**Background**

Contract sprayers and mid-size farms treat fields that are too wet, steep or small for a tractor boom. They need an agricultural spraying quadcopter drone that carries 20 litres, travels in a pickup and is turned round at the field edge by one or two people. We build farm drones. We have our own machining, sheet-metal and assembly shops, and regional suppliers for castings, forgings, extrusions, plastics, rubber, composites, coatings and electronics.

**Goals**

- Carry 20 kg of liquid and fly it from full to empty, about 10 minutes with turns and transit, on one battery.
- Spray at least 4 L/min at 3 bar over a swath of at least 4.5 m.
- Pack into a plan of 1.0 m by 1.0 m, under 750 mm high, by hand and without tools.
- Let tank and battery be lifted out without tools.
- Works cost of no more than 4,000 euros without the battery.

**Constraints**

- 400 a year.
- In flight, blades included, it stays within 2.5 m by 2.5 m, so that it can start from a farm track.
- Ready to fly but without liquid, it weighs no more than 30 kg, a lift for two people.
- It uses the pack that our customers already charge: 14 cells, 51.8 V, 20 Ah, 178 × 110 × 256 mm, 6.3 kg, with a foot 24 mm high that stands 4 mm proud of its side panels.
- It survives a 3 g landing with a full tank.
- Outdoor use from -10 to 60 °C, in spray mist and fertiliser, with a daily rinse.
- It follows the ground and senses obstacles ahead. The pilot has a forward view.

The designer's answer:

**What the brief loads onto the craft**

The mass budget is 24.4 kg ready to fly, so 44.4 kg with a full tank. Each rotor then lifts 44.4 × 9.81 / 4 = 109 N. I size the structure for the brief's limit of 30 + 20 = 50 kg.

**1. Propellers as large as the battery needs**

A 914 mm (36 inch) propeller sweeps 0.656 m². At 109 N its ideal power is 109^1.5 / √(2 × 1.225 × 0.656) = 900 W, or about 1,380 W at the shaft if it is 65% efficient. At 3,000 rpm that is 4.4 N m.

The direct-drive outrunner has a stator 20 mm high. One of 16 mm is rated at 4.5 N m, but the rear pair may need 4.9 to hover a full tank; 20 mm should give 4.5 × 20 / 16 = 5.6. The motor controllers hold the peak at 8, so peak thrust is 109 × 8 / 4.4, about 200 N. Mean draw over a tankful is estimated at 4,600 W: 4,600 × 0.17 h = 782 Wh of the pack's 1,036. A 30 inch propeller would need about 36/30 of that, 940 Wh, and leave 9% in reserve. It loses.

The rotors stand 1,290 mm apart across and 1,311 along.

**2. Heavy things near the middle**

The tank empties in flight, so it hangs between the side rails, 9 mm from the middle of the rotors. The battery stands behind it; pumps, camera and avionics sit ahead. The same tank slung under the frame would end about 45 mm above the ground and need longer legs, and one on top would raise the centre of mass.

**3. Arms that fold sideways**

Removable arms would mean four sets of power connectors in spray mist. An arm that folds down would reach 464 + 64 = 528 mm below a hinge only 486 mm above the ground. So the arms fold about upright pins: the rear pair first, 120° forward along the rails, then the front pair 124° back outside them. That is why the front stubs are 212 mm long and the rear ones 108.

**4. A screwed sleeve locks each fold**

At peak thrust the rear arm puts 200 N × 0.464 m = 93 N m on its hinge. A side latch would leave much of this to a 6 mm pin. Instead a sleeve with an M50 × 1.5 thread encloses fork and tongue and seats on a 30° cone, which takes up play. Its thinnest ring, 54.4 over 50.6 mm at the flutes, sees about 25 MPa. The pin's eye in the tongue is 6.2 mm, so the sleeve and the cheeks load first. Five turns free the sleeve, and it slides back.

The arm is a carbon tube 40 mm outside and 37 inside. At the socket's mouth it carries 200 × 0.375 = 75 N m over 1,680 mm³, or 45 MPa.

**5. A bolted frame of box section and plate**

A welded frame would lose temper at the joints and need straightening. I use 40 mm square rails and stubs between 2 mm plates above and below. Rails, stubs, cross members and plates are all stock section or laser-cut sheet, which serves the cost aim.

A front arm brings 200 N × 0.612 m = 122 N m to its bolts. Over the 42 mm between the plates that is 2.9 kN in each. Four M4 bolts at 2.5 kN preload hold only 4 × 2.5 × 0.15 = 1.5 kN by friction, so two bolts of each stub pass through hollow 7075 dowels with ends in reamed plate holes. Each dowel takes about 1.5 kN.

**6. Spraying under the rotors**

A forked hanger under each motor carries two nozzles, so the downwash drives the spray into the crop. Size 110-015 tips give about 0.59 L/min each at 3 bar, 4.7 L/min for eight. Two diaphragm pumps feed them. The nozzle caps end 119 mm above the ground.

**7. Tank and battery by hand**

The tank's shoulder rests on four rubber pads on the rails. A bevelled spring plunger through each rail enters a groove in its side. The battery drops between ramps and guides into four shoes, and a third plunger closes over its foot. A self-sealing coupling frees the suction hose.

**8. Landing on bent tube**

At 3 g and 50 kg each leg takes 370 N, 124 mm off its upper axis. That is 46 N m on 22 × 1.5 mm tube, or 99 MPa, against a yield of about 275 for 6061-T6. A brace ties the front legs and carries both radars.

**9. Leads out of the spray**

Motor feeds run through tubes, hinges, stubs and frame. Each carries 32 A in AWG12, or 36 if the craft weighs 27.4 kg. Controllers are potted, and foam seals lie between both canopies and the plates.

**Making it at 400 a year**

- Rails, stubs and cross members: sawn box section, drilled in jigs, anodised.
- Plates and brackets: laser cut, folded where needed. No press tools.
- Hinge forks, tongues and lock sleeves: turned and milled from 6061-T6, anodised against wear.
- Motor clamps: one extruded profile, because 1,600 a year repay a die.
- Hanger heads and forks, shoes, brace clamps, capacitor covers: glass-filled nylon, injection moulded, each with draft.
- Canopies: vacuum-formed ASA with 3° of draft. Injection moulds of this size would not pay back at 400.
- Tank: rotomoulded HDPE, with threaded necks spin-welded on.
- Bought: motors, controllers, blades, carbon tubes, pumps, nozzles, sensors, avionics, plungers, fittings.

**Assembly and service**

1. Fit distribution board, posts, pumps and camera to the lower plates, then set on the rails and cross members.
2. Build each arm on the bench and draw its leads through while both ends are open.
3. Set the arms on, lay and tie the leads, and close the frame with the upper plates.
4. Add leg sockets, battery cage, skids, brace, radars and avionics.
5. Fit motors, hangers, nozzles and their hoses, then tank and suction hose.
6. Check polarity and each rotor's sense, then close the canopies and fit the propellers. The battery goes in last.

For service, four screws free each canopy, and the distribution board tilts out through a window in the tail deck.

**Check against the brief**

- 20 kg of liquid: to be tested. With a full tank the rear motors should hover at 4.5 N m if the craft keeps to 24.4 kg, and at 4.9 if it weighs 27.4 kg, against a rating of 5.6.
- 10 minutes on one battery: to be tested; 782 of 1,036 Wh by estimate at 24.4 kg. At 27.4 kg, with half a tank on average, it is 782 × (37.4 / 34.4)^1.5 = 886 Wh, which leaves 14%.
- 4 L/min at 3 bar: nozzles pass 4.7. The pumps' output at 3 bar is to be tested.
- Swath of 4.5 m: to be tested.
- Packed size: met, about 0.91 × 0.88 m and 670 mm high. The width is 877 mm over the motors and about 905 over the folded blades.
- Packing, and lifting out tank and battery, without tools: met.
- The customers' pack: met in size. The shoes leave 0.5 mm on each side of its 178 × 110 mm, and the latch's pin reaches 3.5 mm over its foot. The craft's socket has to be matched to the pack's plug.
- Flight envelope: met, 2.20 × 2.23 m.
- 30 kg without liquid: not shown yet. The budget is 24.4 kg, but a piece-by-piece estimate with wiring is nearer 27.4 kg. That leaves only 2.6 kg, so the craft has to be weighed before release.
- 3 g landing: the leg tube holds by calculation; the whole gear is to be tested.
- -10 to 60 °C, mist, fertiliser and rinse: to be tested.
- Ground following, obstacle sensing and forward view: the camera gives the view. Two radars are fitted for the rest; how well the craft follows the ground, and whether it stops short of an obstacle from 7 m/s, is to be tested.
- Cost: not costed, so the limit of 4,000 euros stays open until parts and shop hours are added up, before release. Stock sections, laser-cut sheet, formed canopies and the rotomoulded tank serve it.

Trade-offs, with what must change where I can't accept them:

- At 27.4 kg the rear pair needs 4.4 × 47.4 / 44.4 × (1 + 22 / 655) = 4.9 N m to hover a full tank. The 65% efficiency behind this is a guess; the motors' rating of 5.6 covers it down to 56%. For that the taller stators add 0.4 kg to the craft.
- The centre of mass lies an estimated 22 mm off the middle of the rotors, which loads the rear pair more.
- The motor feeds have no fuses, and the battery plug is the only isolator. This need is missed. Each feed needs a fuse at the distribution board that carries the motor's peak of 68 A, as a blown one brings the craft down, and that blows before the AWG12 burns. Its rating at 58.8 V and the room for four on the board have to be worked out.
- No sensor reports a loose lock sleeve. This need is missed too. Each hinge needs a switch, so that the flight controller starts the motors only when all four sleeves are home, and tells the pilot to land if one backs off in flight. The switch's place at the sleeve, its seal against spray and its lead to the flight controller have to be worked out.
- A quadcopter can't hold attitude on three rotors. So the flight controller keeps the craft inside a fence round the field and the take-off spot, no higher than 10 m and no faster than 7 m/s, and cuts all motors within 0.2 s of a rotor's stopping. Until then the other three can push an empty craft at 600 / 24.4 = 25 m/s². It then falls from at most 12 m, at up to 7 + 5 = 12 m/s, and lands up to 12 / 9.81 × √(12² + 2 × 9.81 × 12) = 24 m on, or 26 m with the 2 m before the cut. In flight everyone must stay 30 m outside the fence, and strips of that width beside paths in use will stay unsprayed. The buyer has to be asked whether small fields can still be worked that way.

The model below has neither the fuses nor the sleeve switches, and both hold up its release. So do the fence and the motor cut, until they are tested, and the weight and cost, until they are known.

design.py (build123d, millimetres) builds the pieces and their assembly, and ends with product, the parts list, where each made piece names the folder of its shop programs. Its other words: bodies: what moves as one, the first standing still; joins: how the copies of a body hold; joints: a tree, each at 0 in the pose drawn; stops: copies that meet at the end of a range; order: each copy with the way it comes from, and how far; show: about six seconds of the product at work; carries: the load of its use; yearly: how many are made in a year; spec: the ratings, loads, sizes and flows of such a product; drives: what moves each axis; tools: tool points with their payload; balances: it walks, flies, swims or balances; harnesses: wires and cables with their ends, holds and runs, cut to length; tolerances: datums, sizes and fits that matter, by piece. Part 1 of 5:

FILE: design.py
"""Folding four-rotor crop sprayer, 20 litres. x to its right, y toward the nose, z up from the floor."""

import functools
import math

from build123d import *


# ---- Holes (ISO 273 medium)
CLEAR_M3, CLEAR_M4, TAP_M3, TAP_M4 = 3.4, 4.5, 8.5, 9.5

# ---- Frame
ARM_Z = 486  # axis of rails, stubs and arms
BOX, RAIL_WALL, STUB_WALL = 40, 1.5, 2
PLATE_T = 2
FRAME_LOW, FRAME_TOP = ARM_Z - BOX / 2, ARM_Z + BOX / 2
BELLY_Z, DECK_Z = FRAME_LOW - PLATE_T, FRAME_TOP + PLATE_T
RAIL_X, RAIL_REAR, RAIL_FRONT = 155, -290, 230
RAIL_IN, RAIL_OUT = RAIL_X - BOX / 2, RAIL_X + BOX / 2
CROSS_W, CROSS_BOLT_X = 20, 92
CROSS_FRONT_Y, CROSS_MID_Y, CROSS_REAR_Y = 189, -129, -263
NOSE_RAIL_BOLTS = (180, 200)
CRUSH_D, CRUSH_HOLE, WASHER_T = 6, 6.1, 0.8  # a sleeve round each bolt through a box section
DOWEL_D, DOWEL_PRESS, DOWEL_BORE, DOWEL_LEAD = 8, 0.04, 4.2, 0.3  # two bolts of each stub and rail end pass through hollow dowels instead
DOWEL_TIP_D, DOWEL_TIP_L, DOWEL_PLAY = 6, 1.8, 0.08  # their ends stand in reamed holes of the plates
THICK_WASHER_T = 1.6  # DIN 7349 M4, which bridges such a hole
LINER_WAY, LINER_L, LINER_LIP = 32, 5, 2  # rubber in the rails' mouths
TIE_BOLTS, INSERT_L = (CROSS_MID_Y, CROSS_REAR_Y), 14  # across the rails, into the ends of the cross members
MID_BOLT_Y = CROSS_MID_Y - 14
RIVET_NUT_D, RIVET_NUT_L = 5, 9  # M3
NOSE_PLATE = [(141, 179, 10), (156, 164, 5), (RAIL_OUT, 164, 5), (RAIL_OUT, 224, 60), (234, 298, 18), (128, 371, 16), (96, 382, 20)]
TAIL_PLATE = [(RAIL_OUT, -288, 5), (185, -296, 5), (185, -346, 36), (140, -423, 12)]
TAIL_OUTLINE = [(RAIL_OUT, CROSS_MID_Y + CROSS_W / 2, 8), *TAIL_PLATE]  # of the belly plate, which reaches round the battery
TAIL_LOBE_Y, BAY_HALF_W = -227, 130
GROMMETS, GROMMET_D = [(100, 222), (50, 345)], 20
TAIL_WINDOW_Y, TAIL_WINDOW = -346, (150, 106)  # under the canopy; freed by its four screws below, the distribution board tilts out through it
MAIN_HOLE_D, MAIN_HOLE_AT = 40, (3, -366)
BOOT_MOUTH, BOOT_LEAN = (4, 0, -12), 33  # of the boot that seals the main lead in that hole
POST = 12  # spacers between the plates
NOSE_POSTS, TAIL_POSTS = [(53, 376)], [(57, -417), (179, -305)]

# ---- Arms: the knuckle is the point of the arm's axis beside the hinge pin
FRONT_KNUCKLE, FRONT_ANGLE, FRONT_REACH = (331, 422), 39, 404
REAR_KNUCKLE, REAR_ANGLE, REAR_REACH = (243, -403), -30, 464
FRONT_STUB_L, REAR_STUB_L = 212, 108
FRONT_STUB_BOLTS, REAR_STUB_BOLTS, STUB_BOLT_Y = (-236.2, -180), (-134, -90), 12  # from the knuckle
BUNG_T, BUNG_BORE, BUNG_OVERSIZE = 6, 9.8, 1  # closes the stub and grips its harness
AERIAL_X, AERIAL_D, AERIAL_L = -146, 8, 108

# ---- Fold hinge, along the arm from the knuckle
FRONT_FOLD, REAR_FOLD = 124, 90 - REAR_ANGLE  # the rear arms stop along the rails, the front ones with their blades clear of the rear hubs: 877 wide
PIN_D, PIN_TOP, PIN_SPOT, PIN_OFFSET, PIN_PLAY = 6, 16, 10, 12, 0.04
PIN_EYE = 6.2  # in the tongue: loose enough that sleeve and cheeks take the arm's bending before the pin does
FRICTION_D, FRICTION_T, FRICTION_SQUEEZE, FRICTION_SEAT_D = 12, 2, 0.3, 13  # about 1 kN on each washer, and 5 N m against folding
STUB_END, THREAD_END, SHOULDER_X, TONGUE_TAIL = -36, -24, 14.5, -14
SPIGOT, SPIGOT_L, SPIGOT_R = 35.7, 36, 3
FORK_SCREWS = [(x, y) for x in (-42, -66) for y in (-13, 13)]
LOCK_THREAD, LOCK_PITCH = 50, 1.5  # M50 x 1.5
BARREL_D, WIRE_BORE = 47, 24
EAR_GAP, EAR_HALF, CHEEK_GAP, HINGE_PLAY = 26, 18, 16, 0.1
COLLAR_L, CHANNEL_BACK, CHANNEL_R, EAR_CONE, EAR_LEAD = 4, -18, 6, (5.8, 2.5), 0.6
SEAT_ANGLE, ENTRY_ANGLE = 30, 20  # to the axis: the cone on which the sleeve seats, and the lead-in of its bore
SOCKET_D, TUBE_START, SOCKET_END = 44, 26, 89
SOCKET_SEAM, SEAM_DEPTH = (33, 36), 0.3
TUBE_D, TUBE_WALL, GLUE_PLAY = 40, 1.5, 0.15
TUBE_PINS, TUBE_PIN_D, TUBE_PIN_L, TUBE_PIN_HOLE = (42, 74), 4, 43.5, 4.1
SLEEVE_D, SLEEVE_L, SLEEVE_TRAVEL = 57, 58, 66.6
STOP_RING = (39, 4)  # bore and cord of the ring that keeps the sleeve on the socket
SLEEVE_START = STUB_END + 0.5
FLUTES, FLUTE_D, FLUTE_DEPTH, FLUTE_L, FLUTE_END_R = 12, 12, 1.3, 48, 4
SEAL_BORE, SEAL_CORD, SEAL_X = 47, 2, (-34.5, -31.5)  # O-ring behind the thread
SLEEVE_MOUTH, SLEEVE_RELIEF, SLEEVE_PLAY, SLEEVE_TAPER = 50.6, (-23.5, -20.5), 0.15, (3, 8)  # O-ring, thread and cone run in silicone grease

# ---- Motor pod, from the point where the rotor's axis meets the arm's
CLAMP_L, CLAMP_D, CLAMP_PAD, SADDLE_T, SADDLE_Z, TUBE_END = 68, 46, 25, 3, 24, 36
SADDLE_NECK, EAR_W, EAR_LOW, SLIT = 30, 12, -39, 2
PINCH_X, PINCH_Z, KEY_SCREW_X, KEY_PAD_W = 28, -32, 26, 10
HANGER_BOLT_X = 15  # the hanger has bolts of its own, between the pinch bolts, which bear on metal alone
LEAD_HOLE_X, LEAD_HOLE_D, LEAD_BUSH_L = 6, 24, 13
POD_IN, POD_OUT, POD_W, POD_H, POD_WALL, POD_R, POD_BOSS = -90, 46, 68, 24, 2, 8, 4.5
MOTOR_SCREWS = [(x, y) for x in (-20, 20) for y in (-29, 29)]
COVER_X, COVER_L, COVER_W, COVER_H, COVER_WALL = -71, 30, 48, 11, 2
COVER_SCREWS = [(COVER_X, -29), (COVER_X, 29)]
COVER_FLANGE, COVER_WINDOW = (COVER_L + 4, POD_W - 1, 6), (COVER_L - 6, COVER_W - 6, 4)  # length, width, corner radius
COVER_GASKET_T, COVER_LIFT = 1.5, 1  # free and squeezed
PHASE_X, PHASE_SLOT, PHASE_PITCH, PHASE_POST_X, PHASE_Z = -39, (10, 26), 9, -68, 40
LID_Z = SADDLE_Z + POD_H
MOTOR_Z = LID_Z + PLATE_T
ESC_X, ESC_W, ESC_H, ESC_LEAD_Z = (-85, -14), 46, 13, 33
LAMP_D, LAMP_L = 40, 28

# ---- Motor 9620, from its foot
MOTOR_D, MOTOR_H, BASE_D, BASE_H, BELL_LOW, BELL_BOSS = 105, 46, 100, 9, 11, 9
STATOR_D, STATOR_H, STATOR_Z, SLOTS, POLES = 96, 20, 16, 24, 28
SHAFT_D, BEARING_D, BEARING_W, BEARING_Z, NECK_D = 12, 24, 6, (3, 30), 30

# ---- Propeller, 36 inch
PROP_D, PIVOT_X, PIVOT_D, PIVOT_HOLE = 914, 36, 8, 8.1
HUB_PLAN = [(0, -24, 40), (52, -15, 14), (52, 15, 14), (0, 24, 40)]
HUB_T, HUB_BLOCK, HUB_BLOCK_R, HUB_CAP_T, HUB_EYE = 10, (24, 38), 4, 4, 14
PIVOT_L, PIVOT_THREAD_L, PIVOT_POCKET_D = 16, 7, 16  # a lock nut in a pocket under the hub is tightened against the shoulder
HUB_SCREWS = [(x, y) for x in (-7, 7) for y in (-14, 14)]
ROOT_D, ROOT_T, SHIM_T = 30, 7.5, 0.5
DISC_D, DISC_T, DISC_FREE, DISC_FITTED = 16, 0.4, 0.9, 0.65  # a disc spring, 130 N at the middle of its travel, gives the blade its drag
HUB_GAP = ROOT_T + 2 * SHIM_T + DISC_FITTED
BLADE_FOLD, BLADE_SWING, BLADE_CONE = 90, 119, 1
BLADE_START = 7
# at even steps from root to tip: chord, thickness, pitch angle, sweep
BLADE_ROWS = [(23, 6.2, 0, 0), (29, 6.3, 4, 0), (50, 7.3, 14, -2), (68, 7.5, 18, -4), (75, 7.2, 17, -5), (75, 6.8, 15.5, -5), (72, 6.3, 14, -5), (68, 5.8, 12.8, -4), (64, 5.3, 11.7, -4),
              (60, 4.9, 10.7, -3), (56, 4.5, 9.8, -3), (52, 4.1, 9, -2), (48, 3.7, 8.3, -2), (44, 3.3, 7.6, -2), (39, 2.9, 7, -2), (34, 2.4, 6.5, -3), (22, 1.6, 6, -6)]

# ---- Nozzle hanger, below the arm's axis
NYLON_WALL, SOCKET_WALL, CHEEK_T, DRAFT, SOCKET_DRAFT = 2.5, 3.15, 3, 1, 0.6
RIB_T, RIB_PITCH, RIB_ANGLE = 1.7, 16, 45  # zigzag in the branches' channels, against twist
HEAD_L, HEAD_TOP, HEAD_FLOOR, HEAD_LOW = 44, -25, -39.5, -84
STEM_D, STEM_WALL, STEM_TOP, STEM_LOW, STEM_SCREWS = 20, 1.5, HEAD_FLOOR - NYLON_WALL, -222, (-68, -208)
CROTCH_TOP, CROTCH_Z, BRANCH_H, BRANCH_W = -196, -238, 21, 14
NOZZLE_X, BOSS_D, BOSS_TOP, BRANCH_END_Z, BOSS_LOW = (-204, 100), 22, -256, -280, -288
NIPPLE_D, NIPPLE_TOP, NOZZLE_STUD, NOZZLE_Z = 16, BOSS_TOP + 2, 12, -302  # M16 x 1, the bulkhead thread of 8 mm push-in fittings
LUG_D, LUG_OUT, LUG_TOP, NOZZLE_SCREW_L = 9, 9, -273, 6  # its screw keeps the nozzle's fan as it is set, square to the arm
SPLITTER_Z, SPLITTER_ENDS, SPLITTER_PITCH, FITTING_D = -150, (32, -12), 18, 14
HOSE_D, CLIP_X, CLIP_Z = 8, 230, -29

# ---- Canopies: half plans as x, y, corner radius at the arms' height; half roofs as y: (x, z) ...
CANOPY_WALL, CANOPY_DRAFT, CANOPY_EDGE = 1.8, 3, 5
PANEL_STEP = 2  # the end panels step out, as a sunk panel would lock the shell on its forming tool
NOSE_RIM, TAIL_RIM, CANOPY_SKIRT = 459, 451, 12
NOSE_PLAN = [(138, 182, 14), (179, 134, 12), (179, 222, 60), (241, 299, 22), (130, 375, 20), (92, 389, 24)]
NOSE_ROOF = {140: [(0, 580), (66, 579), (90, 585), (150, 567), (172, 553), (260, 530)],
             215: [(0, 585), (60, 583), (86, 583), (138, 568), (166, 549), (260, 523)],
             305: [(0, 576), (52, 574), (78, 571), (114, 561), (148, 542), (260, 515)],
             400: [(0, 547), (40, 546), (62, 545), (86, 542), (120, 530), (260, 506)]}
TAIL_PLAN = [(56, -288, 14), (80, -271, 14), (189, -271, 14), (189, -348, 40), (141, -430, 14)]
TAIL_ROOF = {-440: [(0, 530), (50, 528), (92, 523), (124, 517), (150, 512), (210, 502)],
             -350: [(0, 563), (52, 561), (96, 554), (128, 544), (150, 534), (210, 519)],
             -260: [(0, 574), (52, 573), (98, 571), (128, 558), (142, 539), (210, 524)]}
NOSE_PANEL, TAIL_PANEL = (68, 533, 535), (116, 501, 519)  # half width, height at the corners and in the middle
CANOPY_PAD, CANOPY_HOLE, STATUS_D, NOSE_SIDE_SCREW_Y = 2.2, 4, 10, 190
CANOPY_SPACER, CANOPY_SPACER_D = 7.2, 10  # behind the end panels
NOTCH_PLAY, NOSE_NOTCH, TAIL_NOTCH, STUB_NOTCH_X, STUB_NOTCH_L = 0.8, (130, 194), (-298, -260), (-75, -164), 40
RIM_SEAL_T, RIM_SEAL_LAP, RIM_SEAL_SQUEEZE, DECK_SEAL_T, DECK_SEAL_W = 3, 6, 1, 1.2, 5  # closed-cell foam between canopies and plates

# ---- Tank, about its own upright axis
TANK_Y, TANK_WALL, TANK_EDGE, TANK_BLEND = 30, 3, 9, 5
TANK_HALF_L, TANK_FOOT_L, TANK_HALF_W, SHOULDER_HALF_W, TANK_CORNER = 148, 104, 132, 173, 36
TANK_LOW, TANK_SUMP, TANK_WAIST, EAVES_Z, TANK_TOP, TANK_CROWN = 222, 216, (420, 462), 550, 584, 96
SHOULDER_Z, TANK_PAD, TANK_PAD_AT = FRAME_TOP + 2, (24, 24, 4), (152, 95)  # the drafted shoulder stands on four rubber pads
TANK_BUFFER, TANK_BUFFER_X = (40, 3, 24), 80  # on the cross members, squeezed to 2.5
GROOVE_DEPTH, GROOVE_Z = 11, (ARM_Z - 3.5, ARM_Z + 9)  # behind each rail, for the latch's pin
LATCH_THREAD, LATCH_PIN_D, LATCH_HOLE, LATCH_STROKE, LATCH_HEX_H, LATCH_NUT_D, LATCH_NUT_L = 8, 5, 6.6, 12, 3, 11, 14  # spring plungers hold tank and battery down
TANK_LATCH_L, BATTERY_LATCH_L = 51.5, 19.5  # from the plunger's seat to the tip of its pin
TANK_LATCH_BEVEL, BATTERY_LATCH_BEVEL, LATCH_TIP = 6, 4, 1  # the lead-in's length on top of each pin, and the height left at its tip
SCOOP, SCOOP_LOW = [(48, -120, 14), (84, -165)], 545  # hand room ahead of the battery
HANDLE = [(147, 516), (110, 650), (-70, 672), (-126, 516)]
HANDLE_EYE = [(84, 556), (70, 613), (-38, 626), (-60, 556)]
HANDLE_W = 40
NECK_AT, NECK_LEAN, NECK_THREAD, NECK_PITCH, NECK_L = (-158, 613), 42, 100, 4, 69
NECK_LIP, CAP_RELIEF, CAP_TURNS = (94, 3.5), 8, 3.5  # a plain lip starts the cap square on its coarse thread
CAP_D, CAP_H, CAP_TOP, CAP_RIBS, GASKET_T, GASKET_SQUEEZE, VENT_D = 107, 24, 3, 14, 2, 0.4, 8
CAP_BOSS_AT, CAP_BOSS_D, CAP_BOSS_H = (24, 0), 8, 1  # a blind boss for a spare vent, sunk so that the cap seats flat in the lathe's jaws
CAP_SEAT, CAP_RIM, GASKET_D = GASKET_T, GASKET_T + CAP_TOP - CAP_H, (NECK_THREAD - 0.4, NECK_THREAD - 14)
DRAIN_X, DRAIN_D, DRAIN_PITCH, DRAIN_Z, DRAIN_BOSS_D, OUTLET_Z = 92, 27, 3, 190, 34, 176
SPIN_NECK_L, NECK_HOLE, NECK_BORE, DRAIN_HOLE, DRAIN_BORE = 23, 84, 80, 20, 14  # threaded necks are spin-welded to the tank, not moulded with it
SCREEN_SEAT = (89, 2)  # for the screen's flange; it leaves a lip of 2.5 mm, which a hand can press into the gasket
THIMBLE_L, COUPLING_L = 86, 54  # the outlet's mesh stands 60 mm free in the sump, 2500 mm2

# ---- Landing gear
LEG_D, LEG_WALL, LEG_R = 22, 1.5, 55
SKID_Y, LEG_SPAN, KNEE_Z, TRACK, FOOT_D, FOOT_L = -8, 250, 388, 556, 40, 76
FOOT_BORE, LEG_FLANGE_L = LEG_D - 1, 60
TOE_Y, HEEL_Y, ARCH_Y, ARCH_Z, FOOT_Y = 385, 205, 100, 98, 268
LEG_BOLT, LEG_SOCKET_D, LEG_SOCKET_L, LEG_BORE, LEG_FLANGE_T, LEG_LUG_T, LEG_PIN_Z = 22, 29, 36, 22.2, 3, 8, 22
BRACE_D, BRACE_WALL, BRACE_Z, BRACE_R = 16, 1.5, 230, 40
BRACE_START, BRACE_KINK, BRACE_SCREWS = 13, 62, (21, 35)
BRACE_CLAMP_SCREWS = (-18, *BRACE_SCREWS)
BRACE_CLAMP_L, BRACE_CLAMP_REACH, BRACE_CLAMP_WALL, BRACE_CLAMP_GAP, BRACE_CLAMP_SEAT = 32, 43, 2.5, 0.5, 11

# ---- Battery and cage
BATTERY_Y, BATTERY_SIZE, BATTERY_LOW = (CROSS_MID_Y + CROSS_REAR_Y) / 2, (178, 110, 256), 314
BATTERY_FOOT, BATTERY_RECESS, BATTERY_PLAY = 24, 4, 0.5  # its foot stands proud of its panels
BAR_W, BAR_T, BAR_LOW, BAR_TAP = 16, 8, 294, 13
FLOOR_HALF_W, FLOOR_HALF_L, FLOOR_SIDE, FLOOR_WINDOW = 100, (CROSS_MID_Y - CROSS_REAR_Y - BAR_T) / 2, (104, 12), (140, 76)
FLOOR_OUT, FLOOR_DROP, FLOOR_WINDOW_R = 105, 17, 15
CAGE_SCREW_Z, CAGE_SCREW_PITCH = 300, 8
SHOE_L, SHOE_T, SHOE_SCREW, SHOE_SINK, SHOE_PEG, SHOE_PEG_D, SHOE_PEG_HOLE = 24, 3, -13, 0.8, -4, 3, 3.2  # a flared shoe takes each corner of the foot
SHOE_INSIDE, SHOE_OUTSIDE = [(0, 0), (0.4, 6), (6.3, 22)], [(2.3, -SHOE_T), (2.6, 5.5), (7.1, 17), (7.3, 22)]  # outward, height
FLOOR_Z, BATTERY_LATCH_Z, LATCH_TAB = BATTERY_LOW - SHOE_T, BATTERY_LOW + BATTERY_FOOT + 3, (44, 42, 10)
GUIDE_Y, GUIDE_T, GUIDE_L, GUIDE_TAP = (BATTERY_Y - 15, BATTERY_Y + 15), 12, RAIL_IN - BATTERY_SIZE[0] / 2 - BATTERY_PLAY, 16
GUIDE_FLARE, GUIDE_TOP, GUIDE_STEM = 12, 42, 14
RAMP_X, RAMP_W, RAMP_L, RAMP_LEAN, RAMP_FOOT = 74, 18, 26, 25, (198, 11, 3)  # lead the battery in between the cross members
PLUG_X, PLUG_Z, PLUG_SIZE, PLUG_H, SOCKET_H = 200, 502, (34, 18), 20, 32

# ---- Under the nose
BRACKET_T, FLANGE, BRACKET_END = 3, 27, 12
PUMP_X, PUMP_Y, PUMP_LOW, PUMP_D, PORT_Z, PUMP_LEAD_Y = 100, 280, 314, 54, 402, -12
PUMP_PLATE_Y, PUMP_PLATE_W, PUMP_PLATE_LOW = 247, 78, 304
PUMP_SCREWS = [(x, z) for x in (-33, 33) for z in (330, 372)]
PUMP_HANGER_X, HANGER_HOLE, PUMP_SLOT_AT, PUMP_SLOT = 16, 18, (27, -40), (24, 10)
PUMP_TIES, PUMP_TIE_Z = [(x, y) for x in (-18.5, 18.5) for y in (-18.5, 18.5)], (12, -25)  # the head's screws, their seats and the ends of their threads
PUMP_WINDOW_Z, PUMP_WINDOW, PUMP_SPLIT = -112, (46, 70, 10), -16  # behind the motor; the head's joint, below the ports
CAMERA_Y, CAMERA_Z, CAMERA_SIZE, CAMERA_LAMP_X = 326, 392, (106, 26, 36), 36
CAMERA_BRACKET_W, CAMERA_SCREW_X = 64, 20
RADAR_X, RADAR_Y, RADAR_Z, RADAR_SIZE, RADAR_SCREW_X = 66, 342, 240, (66, 16, 66), 20
SADDLE_FACE = BRACE_D / 2 + 2  # of the washers that seat the radar bracket on the brace
RADAR_BRACKET_W, TERRAIN_Y, TERRAIN_SIZE = 60, 256, (92, 68, 22)
ELBOW_Z, METER_Z, SUCTION_D, PORT_X, DELIVERY_X, PUSH_IN = 258, 322, 12, 38, 192, 14
HOSE_Z, TEE_ARM, SUCTION_ARM, OUTLET_ARM = 444, 21, 26, 32
TAIL_TEE, BELLY_HOSE_Z, TEE_FOOT_Y = (-96, -402), 456, -10
TEE_SCREW = (TAIL_TEE[0], TAIL_TEE[1] + TEE_FOOT_Y)

# ---- Distribution board
BOARD_Y, BOARD_SIZE, BOARD_T, BOARD_LIFT = -336, (88, 118), 2, 10
MAIN_PITCH, MAIN_PAD_HOLE, MAIN_LEAD_D, MAIN_CLIP = 18, 6.3, 17, (156, -311, 434)
MOTOR_OUTLETS = [("J2", 1, 23), ("J3", -1, 23), ("J4", 1, 0), ("J5", -1, 0)]  # reference, side, place along the edge
FUSED_OUTLETS = [("J6", 1, 42), ("J7", -1, 42), ("J8", -1, -20)]
MOTOR_AMPS, PHASE_AMPS, PUMP_AMPS, AVIONICS_AMPS = 32, 47, 1.2, 0.6  # the rotor motors' in hover with a full tank, at the budgeted mass
HOVER_AMPS = 120  # of the whole craft, with a full tank
BOARD_HOLES, BOARD_HOLE_D = [(x, y) for x in (-38, 38) for y in (-54, 54)], 3.2

# ---- Avionics on the nose deck: middle, size, and sockets as (side in degrees, place along it, pins)
CONTROLLER = (0, 275), (54, 72, 17), {"rear right": (0, -29, 3), "front right": (0, -20, 3), "right pump": (0, -11, 2), "status": (0, -1, 5), "bus": (0, 15, 4), "satellite": (0, 27, 6),
                                      "rear left": (180, -29, 3), "front left": (180, -20, 3), "left pump": (180, -11, 2), "flow": (180, -1, 3), "radio": (180, 22, 4), "power": (270, 10, 5)}
POWER_MODULE = (-42, 207), (50, 30, 14), {"controller": (0, 6, 5), "hub": (0, -7, 2), "radio": (90, -14, 2)}
BUS_HUB = (92, 312), (50, 44, 14), {"controller": (180, -14, 4), "obstacle": (90, -12, 4), "terrain": (90, 2, 4), "power": (270, -12, 2)}
RECEIVER = (-94, 308), (54, 46, 16), {"controller": (0, -14, 4), "camera": (90, 10, 6), "power": (270, 16, 2)}
SATELLITE, SOCKET_Z = ((0, 352), (50, 14)), 7

LOW = (Align.CENTER, Align.CENTER, Align.MIN)
HIGH = (Align.CENTER, Align.CENTER, Align.MAX)


# ================================================================ shared features
def both_sides(points):
    """The points and their mirror images across x = 0."""
    return [(side * p[0], *p[1:]) for p in points for side in (1, -1)]


def whole(half):
    """A closed outline from its right half."""
    return [*half, *[(-p[0], *p[1:]) for p in reversed(half) if p[0]]]


def inset(corners, by):
    """The outline (x, y, radius) moved inward, counter-clockwise."""
    corners = [(*c, 0)[:3] for c in corners]
    if sum(a[0] * b[1] - a[1] * b[0] for a, b in zip(corners, corners[1:] + corners[:1])) < 0:
        corners.reverse()
    moved = []
    for before, here, after in zip(corners[-1:] + corners, corners, corners[1:] + corners[:1]):
        a, b = (Vector(here[:2]) - Vector(before[:2])).normalized(), (Vector(after[:2]) - Vector(here[:2])).normalized()
        shift = Vector(-a.Y - b.Y, a.X + b.X) * (by / (1 + a.dot(b)))
        moved.append((here[0] + shift.X, here[1] + shift.Y, here[2] and here[2] - math.copysign(1, a.cross(b).Z) * by))
    return moved


def outline(corners, by=0, on=Plane.XY):
    """A sketch through corners (x, y, radius), moved inward by a wall."""
    corners = inset(corners, by)
    with BuildSketch(mode=Mode.PRIVATE) as sketch:
        Polygon(*[c[:2] for c in corners], align=None)
        for x, y, radius in corners:
            if radius > 0:
                fillet(sketch.vertices().sort_by_distance((x, y, 0))[0], radius)
    return on * sketch.sketch.face()


def turned(profile, axis=Axis.Z, mode=Mode.ADD):
    """Revolves a profile of (radius, place along the axis[, corner radius])."""
    across = Plane(axis.position, z_dir=axis.direction).x_dir
    revolve(outline(profile, on=Plane(axis.position, x_dir=across, z_dir=across.cross(axis.direction))), axis, mode=mode)


def rod(start, way, d, length, mode=Mode.ADD):
    with Locations(Plane(start, z_dir=way)):
        Cylinder(d / 2, length, align=LOW, mode=mode)


def bore(start, way, d, length):
    rod(start, way, d, length, Mode.SUBTRACT)


def block(x, y, z, mode=Mode.ADD):
    """A box between two values on each axis."""
    with Locations((sum(x) / 2, sum(y) / 2, sum(z) / 2)):
        Box(abs(x[1] - x[0]), abs(y[1] - y[0]), abs(z[1] - z[0]), mode=mode)


def span(size, middle=0):
    return middle - size / 2, middle + size / 2


PITCH = {3: 0.5, 4: 0.7, 5: 0.8, 6: 1, 8: 1.25}


def drill_depth(size, depth):
    return depth + 3 * PITCH[size]


def tapped(start, way, size, depth):
    """A blind tapped hole, with the tap drill's hole and point beyond it."""
    core, deep = (size - PITCH[size]) / 2, drill_depth(size, depth)
    turned([(0, 0), (size / 2, 0), (size / 2, depth), (core, depth), (core, deep), (0, deep + 0.6 * core)], Axis(start, way), Mode.SUBTRACT)


def slope(degrees):
    return math.tan(math.radians(degrees))


X, Y, Z = Vector(1, 0, 0), Vector(0, 1, 0), Vector(0, 0, 1)


def arm_place(knuckle, angle, side):
    return Pos(side * knuckle[0], knuckle[1], ARM_Z) * Rot(0, 0, angle if side > 0 else 180 - angle)


def spot(place, *point):
    return (place * Pos(*point)).position


def heading(place, *way):
    return spot(place, *way) - place.position


ARM_NAMES = ["front right", "front left", "rear right", "rear left"]
KNUCKLES = [arm_place(k, a, side) for k, a in ((FRONT_KNUCKLE, FRONT_ANGLE), (REAR_KNUCKLE, REAR_ANGLE)) for side in (1, -1)]
HANDS = [-1, 1, 1, -1]  # the way each arm folds about z
SPINS = [1, -1, -1, 1]  # the way each rotor turns
PROP_ANGLES = [-35, 87, -18, 87]


# ================================================================ canopies
def roof_section(y, half, wall):
    """The roof's outline across the craft: straight facets with blended creases."""
    crest = [Vector(x, y, z) for x, z in sorted(whole(half))]
    poles = [crest[0]]
    for before, here, after in zip(crest, crest[1:], crest[2:]):
        a, b = (here - before).normalized(), (after - here).normalized()
        here = here + Vector(a.Z + b.Z, 0, -a.X - b.X) * (wall / (1 + a.dot(b)))
        poles += [here - a * 9, here, here + b * 9]
    poles = [crest[0] - Z * wall, *poles[1:], crest[-1] - Z * wall]
    points = [poles[0], *[(a + b * 4 + c) / 6 for a, b, c in zip(poles, poles[1:], poles[2:])], poles[-1]]
    with BuildLine(mode=Mode.PRIVATE) as section:
        add(Edge.make_spline(points, parameters=list(range(len(points)))))
        Polyline(points[-1], (points[-1].X, y, 400), (points[0].X, y, 400), points[0])
    return Face(section.wire())


def panel_section(panel, y, shrink):
    half, corner, crown = panel[0] - shrink, panel[1] - shrink, panel[2] - shrink
    with BuildSketch(mode=Mode.PRIVATE) as sketch:
        with BuildLine():
            ThreePointArc((-half, corner), (0, crown), (half, corner))
            Polyline((half, corner), (half, 400), (-half, 400), (-half, corner))
        make_face()
        fillet(sketch.vertices().group_by(Axis.Y)[-1], 10 - shrink)
    return Plane.XZ.offset(-y) * sketch.sketch.face()


@functools.cache
def canopy_body(nose, wall):
    """A canopy as a solid, before its rim is trimmed: its outside at wall = 0, its inside at the wall's thickness."""
    plan, roof, rim, panel = (NOSE_PLAN, NOSE_ROOF, NOSE_RIM, NOSE_PANEL) if nose else (TAIL_PLAN, TAIL_ROOF, TAIL_RIM, TAIL_PANEL)
    end, out = plan[-1][1], 1 if nose else -1
    with BuildPart(mode=Mode.PRIVATE) as body:
        loft([outline(whole(plan), wall + (z - ARM_Z) * slope(CANOPY_DRAFT), Plane.XY.offset(z)) for z in (rim - CANOPY_SKIRT, 590)], ruled=True)
        loft([roof_section(y, half, wall) for y, half in roof.items()], mode=Mode.INTERSECT)
        fillet(body.faces().sort_by(Axis.Z)[-1].edges(), CANOPY_EDGE - wall)
        lean = Axis((0, end, ARM_Z), X * out)
        steps = [(end - out * (1 + wall), wall / 3 - 1.5), (end + out * (PANEL_STEP - wall), wall / 3 + 1.5 * PANEL_STEP)]
        loft([panel_section(panel, y, shrink).rotate(lean, CANOPY_DRAFT) for y, shrink in steps], ruled=True)
        block(span(600), span(1000), (390, rim - CANOPY_SKIRT), Mode.SUBTRACT)
    return body.part


def canopy_screws(nose):
    """Where each screw meets the frame, and the way that this face looks."""
    if nose:
        return [((x, y + POST / 2, ARM_Z), Y) for x, y in both_sides(NOSE_POSTS)] + [((side * RAIL_OUT, NOSE_SIDE_SCREW_Y, ARM_Z), X * side) for side in (1, -1)]
    (side_x, side_y) = TAIL_POSTS[1]
    return [((x, y - POST / 2, ARM_Z), -Y) for x, y in both_sides(TAIL_POSTS[:1])] + [((side * (side_x + POST / 2), side_y, ARM_Z), X * side) for side in (1, -1)]


def square_to_wall(way):
    return (way + Z * slope(CANOPY_DRAFT)).normalized()


def screw_axis(at, way):
    """In the posts a screw leans with the wall's draft, so that its head bears flat; in the rails' rivet nuts it stands level."""
    return way if abs(at[0]) == RAIL_OUT else square_to_wall(way)


def make_canopy(nose):
    rim = NOSE_RIM if nose else TAIL_RIM
    with BuildPart() as canopy:
        add(canopy_body(nose, 0))
        block(span(600), span(1000), (400, rim), Mode.SUBTRACT)
        add(canopy_body(nose, CANOPY_WALL), mode=Mode.SUBTRACT)
        block(span(2 * (RAIL_OUT + NOTCH_PLAY)), NOSE_NOTCH if nose else TAIL_NOTCH, (400, DECK_Z + NOTCH_PLAY), Mode.SUBTRACT)  # over the frame
        with Locations(*(KNUCKLES[:2] if nose else KNUCKLES[2:])):
            with Locations((STUB_NOTCH_X[nose], 0, BOX / 2 + NOTCH_PLAY)):
                Box(STUB_NOTCH_L, BOX + 2 * NOTCH_PLAY, 100, align=HIGH, mode=Mode.SUBTRACT)  # over the stubs
        for at, way in canopy_screws(nose):
            bore(at, screw_axis(at, way), CANOPY_HOLE, 12)
        if not nose:
            bore((0, TAIL_POSTS[0][1], ARM_Z), -Y, STATUS_D, 20)
    return canopy.part


def make_nose_canopy():
    return make_canopy(True)


def make_tail_canopy():
    return make_canopy(False)


def canopy_line(nose, z, inward):
    """A canopy's plan at the height z, so far inside its outer face."""
    return outline(whole(NOSE_PLAN if nose else TAIL_PLAN), inward + (z - ARM_Z) * slope(CANOPY_DRAFT))


def rim_seal(nose):
    """Stuck under the belly plate's edge, it presses on the inside of the canopy's skirt."""
    plate, plan, panel, posts, out = (NOSE_PLATE, NOSE_PLAN, NOSE_PANEL, NOSE_POSTS, 1) if nose else (TAIL_OUTLINE, TAIL_PLAN, TAIL_PANEL, TAIL_POSTS, -1)
    start = NOSE_PLATE[3][1] + 40 if nose else TAIL_POSTS[1][1] - POST / 2
    skirt = canopy_line(nose, BELLY_Z, CANOPY_WALL - RIM_SEAL_SQUEEZE)
    with BuildPart() as seal:
        with BuildSketch():
            add(skirt)
            with Locations((0, plan[-1][1])):
                Rectangle(2 * (panel[0] - 2 * PANEL_STEP), 2 * PANEL_STEP)
            add(outline(whole(plate), RIM_SEAL_LAP), mode=Mode.SUBTRACT)
            Rectangle(600, 2 * out * start, mode=Mode.SUBTRACT)
            with Locations(*both_sides(posts + ([] if nose else STUB_ROOTS[2][2:]))):
                Circle(5.5, mode=Mode.SUBTRACT)
        extrude(amount=RIM_SEAL_T)
    return seal.part


def make_nose_rim_seal():
    return rim_seal(True)


def make_tail_rim_seal():
    return rim_seal(False)


def deck_seal(nose):
    """A strip on the deck, under the edge of the canopy's inner wall."""
    half_w, edge = (NOSE_PLAN[0][0], NOSE_NOTCH[1]) if nose else (RAIL_OUT, TAIL_NOTCH[0])
    with BuildPart() as seal:
        with BuildSketch():
            add(canopy_line(nose, DECK_Z, CANOPY_WALL + 0.8 - DECK_SEAL_W))
            add(canopy_line(nose, DECK_Z, CANOPY_WALL + 0.8), mode=Mode.SUBTRACT)
            Rectangle(2 * half_w, 2 * abs(edge), mode=Mode.INTERSECT)
        extrude(amount=DECK_SEAL_T)
    return seal.part


def make_nose_deck_seal():
    return deck_seal(True)


def make_tail_deck_seal():
    return deck_seal(False)


# ================================================================ tank
NECK = Plane((NECK_AT[0], 0, NECK_AT[1]), x_dir=Y, z_dir=(-math.sin(math.radians(NECK_LEAN)), 0, math.cos(math.radians(NECK_LEAN))))
DRAINS = (-DRAIN_X, 0, DRAIN_X)
NECK_SEAT, DRAIN_SEAT = NECK.origin - NECK.z_dir * SPIN_NECK_L, DRAIN_Z + SPIN_NECK_L


def drafted(corners, wall, half_length, mode=Mode.ADD):
    """A front outline drawn out both ways along y, with draft from the parting at y = 0."""
    inward = 1 if mode == Mode.ADD else -1
    loft([outline(corners, inward * (wall + abs(y) * slope(DRAFT)), Plane.XZ.offset(y)) for y in (-half_length, 0, half_length)], ruled=True, mode=mode)


def creases(part):
    """The edges at which two faces meet at an angle."""
    normals = {}
    for face in part.faces():
        for edge in face.edges():
            normals.setdefault(edge, []).append(face.normal_at(edge @ 0.5))
    return [edge for edge, pair in normals.items() if pair[0].get_angle(pair[-1]) > 12]


@functools.cache
def tank_body(wall):
    """The tank as a solid: its outside at wall = 0, the liquid's room at the wall's thickness. Its necks are still shut."""
    front = whole([(0, TANK_SUMP), (TANK_HALF_W, TANK_LOW), (TANK_HALF_W, EAVES_Z - 10)])
    shoulder = whole([(SHOULDER_HALF_W, SHOULDER_Z), (SHOULDER_HALF_W, EAVES_Z), (TANK_CROWN, TANK_TOP)])
    corner = [(SHOULDER_HALF_W - TANK_CORNER, TANK_HALF_L), (SHOULDER_HALF_W + 10, TANK_HALF_L - TANK_CORNER - 10)]
    off_parting = lambda edge: abs(edge.center().Y) > 1
    with BuildPart(mode=Mode.PRIVATE) as belly:
        drafted(front, wall, TANK_HALF_L + 5)
        extrude(outline(whole([(TANK_FOOT_L, TANK_SUMP - 10), (TANK_FOOT_L + 6, TANK_WAIST[0], 30), (TANK_HALF_L - 1.5, TANK_WAIST[1], 30), (TANK_HALF_L - 1.5, EAVES_Z)]), wall, Plane.YZ), 200, both=True, mode=Mode.INTERSECT)
        fillet([e for e in belly.edges().filter_by(off_parting) if abs(e.center().X) > 1], TANK_EDGE + 2 - wall)
    with BuildPart(mode=Mode.PRIVATE) as handle:
        extrude(outline([(*p, 22) for p in HANDLE], wall, Plane.XZ), HANDLE_W / 2 - wall, both=True)
        extrude(outline([(*p, 10) for p in HANDLE_EYE], -wall, Plane.XZ), HANDLE_W, both=True, mode=Mode.SUBTRACT)
        fillet(handle.edges().filter_by(off_parting), 16 - wall)
    with BuildPart(mode=Mode.PRIVATE) as scoop:
        extrude(outline(whole(SCOOP), -wall, Plane.XY.offset(SCOOP_LOW - wall)).rotate(Axis((0, -TANK_HALF_L, SCOOP_LOW), X), 3), 60)
        fillet([e for e in scoop.faces().sort_by(Axis.Z)[0].edges() if e.center().Y > -TANK_HALF_L], TANK_EDGE + wall)
    with BuildPart(mode=Mode.PRIVATE) as body:
        drafted(shoulder, wall, TANK_HALF_L + 5)
        extrude(outline(whole(corner + [(x, -y) for x, y in reversed(corner)]), wall), 700, mode=Mode.INTERSECT)
        fillet(body.edges().filter_by(off_parting), TANK_EDGE - wall)
        add(belly.part)
        loft([outline(whole([(half - end * slope(DRAFT), -end, TANK_EDGE), (half, 0), (half - end * slope(DRAFT), end, TANK_EDGE)]), wall, Plane.XY.offset(SHOULDER_Z - 2.5 + out + wall * slope(22.5)))
              for out in (-2, 10) for half, end in [(TANK_HALF_W + out, TANK_HALF_L - 3)]], ruled=True)  # gusset under the shoulder
        add(handle.part)
        rod(NECK_SEAT - NECK.z_dir * wall, -NECK.z_dir, NECK_THREAD - 2 * wall, NECK_L)
        fillet([e for e in creases(body.part) if EAVES_Z - 10 < (e @ 0.5).Z and e.length < 2 * NECK_THREAD], TANK_BLEND + wall)  # roots of handle and neck
        fillet(body.edges().sort_by_distance(NECK_SEAT + Y * NECK_THREAD / 3 + Z * 5)[0], 1.5)
        add(scoop.part, mode=Mode.SUBTRACT)
        fillet([e for e in creases(body.part) if (e @ 0.5).Y < SCOOP[0][1] + 10 and (e @ 0.5).Z > SCOOP_LOW - 5 and abs((e @ 0.5).X) < SCOOP[1][0]], TANK_BLEND + 1 - wall)
        for x in DRAINS:
            r, root = DRAIN_BOSS_D / 2 - wall * slope(22.5), DRAIN_SEAT + wall
            turned([(0, root), (r, root), (r + 15, root + 15), (0, root + 15)], Axis((x, 0, 0), Z))
        (low, top), mouth, floor = GROOVE_Z, TANK_HALF_W + 0.1, TANK_HALF_W - GROOVE_DEPTH
        groove = [(mouth + 4, low - 5), (mouth, low - 5), (mouth, low, 4), (floor, low, 3), (floor, top, 3), (mouth, top, 4), (mouth, top + 5), (mouth + 4, top + 5)]
        for side in (1, -1):
            drafted([(side * x, *rest) for x, *rest in groove], wall, TANK_HALF_L + 5, Mode.SUBTRACT)
    return body.part


def make_tank():
    with BuildPart() as tank:
        add(tank_body(0))
        add(tank_body(TANK_WALL), mode=Mode.SUBTRACT)
        bore(NECK_SEAT, -NECK.z_dir, NECK_HOLE, TANK_WALL + 1)
        for x in DRAINS:
            bore((x, 0, DRAIN_SEAT), Z, DRAIN_HOLE, TANK_WALL + 1)
    return tank.part


def neck_profile(d, hole, lip=None):
    """From the mouth at 0 down to the spigot that stands in the tank's hole."""
    mouth = [(lip[0] / 2, 0), (lip[0] / 2, -lip[1]), (d / 2, -2 * lip[1])] if lip else [(d / 2 - 1.5, 0), (d / 2, -1.5)]
    return [*mouth, (d / 2, -SPIN_NECK_L), (hole / 2 - 0.1, -SPIN_NECK_L), (hole / 2 - 0.1, -SPIN_NECK_L - TANK_WALL)]


def make_spin_neck(d, hole, way, lip=None):
    with BuildPart() as neck:
        turned([(way / 2, 0), *neck_profile(d, hole, lip), (way / 2, -SPIN_NECK_L - TANK_WALL)])
    return neck.part


def make_filler_neck():
    with BuildPart() as neck:
        add(make_spin_neck(NECK_THREAD, NECK_HOLE, NECK_BORE, NECK_LIP))
        bore((0, 0, 0), -Z, *SCREEN_SEAT)
    return neck.part


def make_filler_cap():
    """z = 0 is the neck's mouth."""
    top, rim = CAP_SEAT + CAP_TOP, CAP_RIM
    with BuildPart() as cap:
        turned([(VENT_D / 2, top), (CAP_D / 2 - CAP_H * slope(1.5 * DRAFT), top, 2), (CAP_D / 2, rim), (NECK_THREAD / 2, rim), (NECK_THREAD / 2, CAP_SEAT), (VENT_D / 2, CAP_SEAT)])
        with BuildSketch(Plane.XY.offset(rim)):
            with PolarLocations(CAP_D / 2 + 0.5, CAP_RIBS):
                Rectangle(4.5, 2.8)
        extrude(amount=CAP_H - 2.5, taper=1.5 * DRAFT)
        r = CAP_BOSS_D / 2
        for inner, outer in ((0, r - 2), (r, r + 1.5)):
            turned([(inner, top), (outer, top), (outer - 0.2, top - CAP_BOSS_H), (inner and inner + 0.2, top - CAP_BOSS_H)], Axis((*CAP_BOSS_AT, 0), Z), Mode.SUBTRACT)
    return cap.part


def make_cap_gasket():
    return make_ring(*GASKET_D, GASKET_T)


# ================================================================ frame
LEG_Y = (SKID_Y + LEG_SPAN, SKID_Y - LEG_SPAN)
CROSS_L = 2 * RAIL_IN - 1


def stub_bolts(knuckle, along):
    return [(round(p.X, 2), round(p.Y, 2)) for x in along for y in (-STUB_BOLT_Y, STUB_BOLT_Y) for p in [spot(knuckle, x, y, 0)]]


STUB_ROOTS = [stub_bolts(knuckle, along) for knuckle, along in zip(KNUCKLES, [FRONT_STUB_BOLTS] * 2 + [REAR_STUB_BOLTS] * 2)]
LEG_RAIL_BOLTS = (LEG_Y[0] - LEG_BOLT, LEG_Y[1] + LEG_BOLT, LEG_Y[1] - LEG_BOLT)  # the front socket's other bolt is the stub's first
RAIL_BOLTS, RAIL_DOWELS = (MID_BOLT_Y, LEG_RAIL_BOLTS[0]), (*NOSE_RAIL_BOLTS, *LEG_RAIL_BOLTS[1:])
PLAIN, DOWELLED = slice(0, 4, 3), slice(1, 3)  # the two diagonals of a stub's four bolts
PLAIN_ROOTS, DOWELLED_ROOTS = [[at for root in STUB_ROOTS for at in root[diagonal]] for diagonal in (PLAIN, DOWELLED)]
NOSE_DOWELS = DOWELLED_ROOTS[:4] + both_sides([(RAIL_X, y) for y in RAIL_DOWELS[:2]])
TAIL_DOWELS = DOWELLED_ROOTS[4:] + both_sides([(RAIL_X, y) for y in RAIL_DOWELS[2:]])
NOSE_BOLTS = PLAIN_ROOTS[:4] + both_sides([(RAIL_X, LEG_RAIL_BOLTS[0]), (CROSS_BOLT_X, CROSS_FRONT_Y), *NOSE_POSTS])
TAIL_BOLTS = PLAIN_ROOTS[4:] + both_sides([(CROSS_BOLT_X, CROSS_REAR_Y), *TAIL_POSTS])
BRACKET_BOLTS = both_sides([(PUMP_X - PUMP_HANGER_X, PUMP_PLATE_Y + HANGER_HOLE), (PUMP_X + PUMP_HANGER_X, PUMP_PLATE_Y + HANGER_HOLE), (CAMERA_SCREW_X, CAMERA_Y - BRACKET_T + HANGER_HOLE)])


def box_tube(on, width, wall, length):
    with BuildSketch(on, mode=Mode.PRIVATE) as section:
        Rectangle(width, BOX)
        Rectangle(width - 2 * wall, BOX - 2 * wall, mode=Mode.SUBTRACT)
    extrude(section.sketch, length)


def upright_holes(places, d):
    with Locations(*places):
        Cylinder(d / 2, 200, mode=Mode.SUBTRACT)


def make_side_rail():
    with BuildPart() as rail:
        box_tube(Plane.XZ.offset(-RAIL_FRONT), BOX, RAIL_WALL, RAIL_FRONT - RAIL_REAR)
        upright_holes([(0, y) for y in RAIL_BOLTS], CRUSH_HOLE)
        upright_holes([(0, y) for y in RAIL_DOWELS], DOWEL_D)
        for y in GUIDE_Y + TIE_BOLTS:
            bore((BOX / 2, y, 0), -X, CRUSH_HOLE, BOX)
        bore((BOX / 2, TANK_Y, 0), -X, LATCH_HOLE, BOX)
        bore((BOX / 2, TANK_Y, 0), -X, LATCH_NUT_D, 5)
        bore((BOX / 2, NOSE_SIDE_SCREW_Y, 0), -X, RIVET_NUT_D, 5)
    return rail.part


def make_crush_sleeve():
    with BuildPart() as sleeve:
        rod((0, 0, 0), -Z, CRUSH_D, BOX)
        bore((0, 0, 0), -Z, CLEAR_M4, BOX)
    return sleeve.part


DOWEL_END, DOWEL_R, DOWEL_TIP_R = BOX / 2 + DOWEL_TIP_L, (DOWEL_D + DOWEL_PRESS) / 2, (DOWEL_TIP_D - DOWEL_PLAY) / 2
DOWEL_HALF = [(DOWEL_TIP_R - DOWEL_LEAD, DOWEL_END), (DOWEL_TIP_R, DOWEL_END - DOWEL_LEAD), (DOWEL_TIP_R, BOX / 2), (DOWEL_R - 0.1, BOX / 2), (DOWEL_R, BOX / 2 - DOWEL_LEAD)]


def make_dowel_sleeve():
    """Pressed through the box section. The plates are clamped on its shoulders, and its ends take their shear."""
    with BuildPart() as dowel:
        turned([(DOWEL_BORE / 2, DOWEL_END), *DOWEL_HALF, *[(r, -z) for r, z in reversed(DOWEL_HALF)], (DOWEL_BORE / 2, -DOWEL_END)])
    return dowel.part


def make_cross_member():
    with BuildPart() as member:
        box_tube(Plane.YZ.offset(-CROSS_L / 2), CROSS_W, RAIL_WALL, CROSS_L)
        upright_holes(both_sides([(CROSS_BOLT_X, 0)]), CRUSH_HOLE)
    return member.part


def stub_holes(bolts):
    return [(x, y) for x in bolts for y in (-STUB_BOLT_Y, STUB_BOLT_Y)]


def make_front_stub():
    with BuildPart() as stub:
        box_tube(Plane.YZ.offset(STUB_END - FRONT_STUB_L), BOX, STUB_WALL, FRONT_STUB_L)
        upright_holes(FORK_SCREWS, CLEAR_M4)
        upright_holes(stub_holes(FRONT_STUB_BOLTS)[PLAIN], CRUSH_HOLE)
        upright_holes(stub_holes(FRONT_STUB_BOLTS)[DOWELLED], DOWEL_D)
        bore((AERIAL_X, 0, -BOX / 2), Z, 6, 5)  # M6 x 0.75, in the wall alone: it carries only the 10 g rubber whip
    return stub.part


def make_rear_stub():
    with BuildPart() as stub:
        box_tube(Plane.YZ.offset(STUB_END - REAR_STUB_L), BOX, STUB_WALL, REAR_STUB_L)
        upright_holes(FORK_SCREWS, CLEAR_M4)
        upright_holes(stub_holes(REAR_STUB_BOLTS)[PLAIN], CRUSH_HOLE)
        upright_holes(stub_holes(REAR_STUB_BOLTS)[DOWELLED], DOWEL_D)
    return stub.part


def window(at, size, radius):
    with BuildSketch(mode=Mode.PRIVATE) as opening:
        with Locations(at):
            RectangleRounded(*size, radius)
    extrude(opening.sketch, 100, both=True, mode=Mode.SUBTRACT)


def make_nose_deck():
    with BuildPart() as plate:
        extrude(outline(whole(NOSE_PLATE)), PLATE_T)
        upright_holes(NOSE_BOLTS, CLEAR_M4)
        upright_holes(NOSE_DOWELS, DOWEL_TIP_D)
        upright_holes(both_sides(GROMMETS), GROMMET_D)
    return plate.part


def make_nose_belly_plate():
    with BuildPart() as plate:
        add(make_nose_deck())
        upright_holes(BRACKET_BOLTS, CLEAR_M4)
        window((0, 262), (100, 96), 20)
    return plate.part


def make_tail_deck():
    edge = CROSS_REAR_Y + CROSS_W / 2
    with BuildPart() as plate:
        extrude(outline(whole([(RAIL_IN, edge, 5), (RAIL_IN, TAIL_LOBE_Y, 5), (RAIL_OUT, TAIL_LOBE_Y, 5), *TAIL_PLATE])), PLATE_T)
        upright_holes(TAIL_BOLTS, CLEAR_M4)
        upright_holes(TAIL_DOWELS, DOWEL_TIP_D)
        window((0, TAIL_WINDOW_Y), TAIL_WINDOW, 16)
    return plate.part


def make_tail_belly_plate():
    with BuildPart() as plate:
        extrude(outline(whole(TAIL_OUTLINE)), PLATE_T)
        upright_holes(TAIL_BOLTS + both_sides([(RAIL_X, MID_BOLT_Y), (CROSS_BOLT_X, CROSS_MID_Y)]), CLEAR_M4)
        upright_holes(TAIL_DOWELS, DOWEL_TIP_D)
        upright_holes([(x, BOARD_Y + y) for x, y in BOARD_HOLES] + [TEE_SCREW], CLEAR_M3)
        window((0, BATTERY_Y), (2 * BAY_HALF_W, CROSS_MID_Y - CROSS_REAR_Y - CROSS_W), 8)
        upright_holes([MAIN_HOLE_AT], MAIN_HOLE_D)
    return plate.part


def make_plate_post():
    with BuildPart() as post:
        Box(POST, POST, BOX)
        for end in (1, -1):
            tapped(Z * end * BOX / 2, -Z * end, 4, TAP_M4)
        bore(X * POST / 2 + square_to_wall(X), -square_to_wall(X), 3, POST + 2)
    return post.part


def make_canopy_spacer():
    """Its outer end leans with the canopy's wall, so that the screw clamps the shell through solid metal."""
    with BuildPart() as spacer:
        rod((0, 0, 0), X, CANOPY_SPACER_D, CANOPY_SPACER + 1)
        bore((0, 0, 0), X, CANOPY_HOLE, CANOPY_SPACER + 1)
        split(bisect_by=Plane(X * CANOPY_SPACER, z_dir=square_to_wall(X)), keep=Keep.BOTTOM)
    return spacer.part

# ================================================================ battery cage
CAGE_SCREW_X = (-CAGE_SCREW_PITCH / 2, CAGE_SCREW_PITCH / 2)
RAMP_SETBACK = 2 * PLATE_T / slope((90 - RAMP_LEAN) / 2)  # from the ramp's sharp corner to its bend
RAMP_CORNER = BATTERY_SIZE[1] / 2 + BATTERY_PLAY + 2 * PLATE_T - RAMP_SETBACK
RAMP_BOLT_Y = CROSS_MID_Y - BATTERY_Y
GUIDE_PROFILE = [(0, -18), (6, -18, 2), (10, -GUIDE_STEM / 2, 4), (GUIDE_L - 12, -GUIDE_STEM / 2, 3), (GUIDE_L - 12, -22, 2), (GUIDE_L - 6, -22, 2), (GUIDE_L, -8, 10), (GUIDE_L, 12, 10),
                 (GUIDE_L - GUIDE_FLARE, GUIDE_TOP, 2), (GUIDE_L - GUIDE_FLARE - 6, GUIDE_TOP, 2), (GUIDE_L - 13, GUIDE_STEM / 2, 4), (8, GUIDE_STEM / 2, 4), (5, BOX / 2 + 4, 3),
                 (-6, BOX / 2 + 4, 2), (-6, BOX / 2), (0, BOX / 2)]


def in_shoes(outward):
    """A point on the diagonal of each of the battery's four shoes, counter-clockwise."""
    x, y = [size / 2 + BATTERY_PLAY + outward for size in BATTERY_SIZE[:2]]
    return [(x, y), (-x, y), (-x, -y), (x, -y)]


def make_cage_bar():
    with BuildPart() as bar:
        block(span(BAR_W), span(BAR_T), (BAR_LOW, BELLY_Z))
        tapped(Z * BELLY_Z, -Z, 4, BAR_TAP)
        for x in CAGE_SCREW_X:
            bore((x, -BAR_T / 2, CAGE_SCREW_Z), Y, CLEAR_M3, BAR_T)
    return bar.part


def bent_strip(corners, on, width, thick=PLATE_T):
    """Sheet folded along a line of corners on its outer face, which turns left at each bend; the inner radius is its thickness."""
    inner = [(x, y) for x, y, _ in inset([*corners], thick)][1:-1]
    ends = [Vector(a) + (Vector(b) - Vector(a)).normalized().rotate(Axis.Z, turn) * thick for a, b, turn in ((corners[0], corners[1], 90), (corners[-1], corners[-2], -90))]
    section = [corners[0], *[(*c, 2 * thick) for c in corners[1:-1]], corners[-1], (ends[1].X, ends[1].Y), *[(*c, thick) for c in reversed(inner)], (ends[0].X, ends[0].Y)]
    extrude(outline(section, on=on), width / 2, both=True)


def make_cage_floor():
    """z = 0 is the face that the battery's shoes stand on."""
    drop, (side_w, side_h), wide = -FLOOR_DROP, FLOOR_SIDE, FLOOR_OUT
    with BuildPart() as floor:
        bent_strip([(FLOOR_HALF_L, drop), (FLOOR_HALF_L, 0), (-FLOOR_HALF_L, 0), (-FLOOR_HALF_L, drop)], Plane.YZ, 2 * FLOOR_HALF_W)
        bent_strip([(-wide, side_h), (-wide, -PLATE_T), (wide, -PLATE_T), (wide, side_h)], Plane.XZ, side_w)
        for x, in both_sides([(CROSS_BOLT_X + x,) for x in CAGE_SCREW_X]):
            bore((x, -FLOOR_HALF_L, CAGE_SCREW_Z - FLOOR_Z), Y, CLEAR_M3, 2 * FLOOR_HALF_L)
        extrude(outline(whole([(LATCH_TAB[0] / 2, side_h), (LATCH_TAB[0] / 2, *LATCH_TAB[1:])]), on=Plane.YZ.offset(-wide)), PLATE_T, dir=X)
        bore((-wide, 0, BATTERY_LATCH_Z - FLOOR_Z), X, LATCH_NUT_D, PLATE_T)
        upright_holes(in_shoes(SHOE_SCREW), CLEAR_M3)
        upright_holes(in_shoes(SHOE_PEG), SHOE_PEG_HOLE)
        window((0, 0), FLOOR_WINDOW, FLOOR_WINDOW_R)
    return floor.part


def make_battery_guide():
    """x runs from the rail to the battery, y up. A lip on the rail's top keeps it from turning."""
    with BuildPart() as guide:
        extrude(outline(GUIDE_PROFILE), GUIDE_T / 2, both=True)
        tapped((0, 0, 0), X, 4, GUIDE_TAP)
    return guide.part
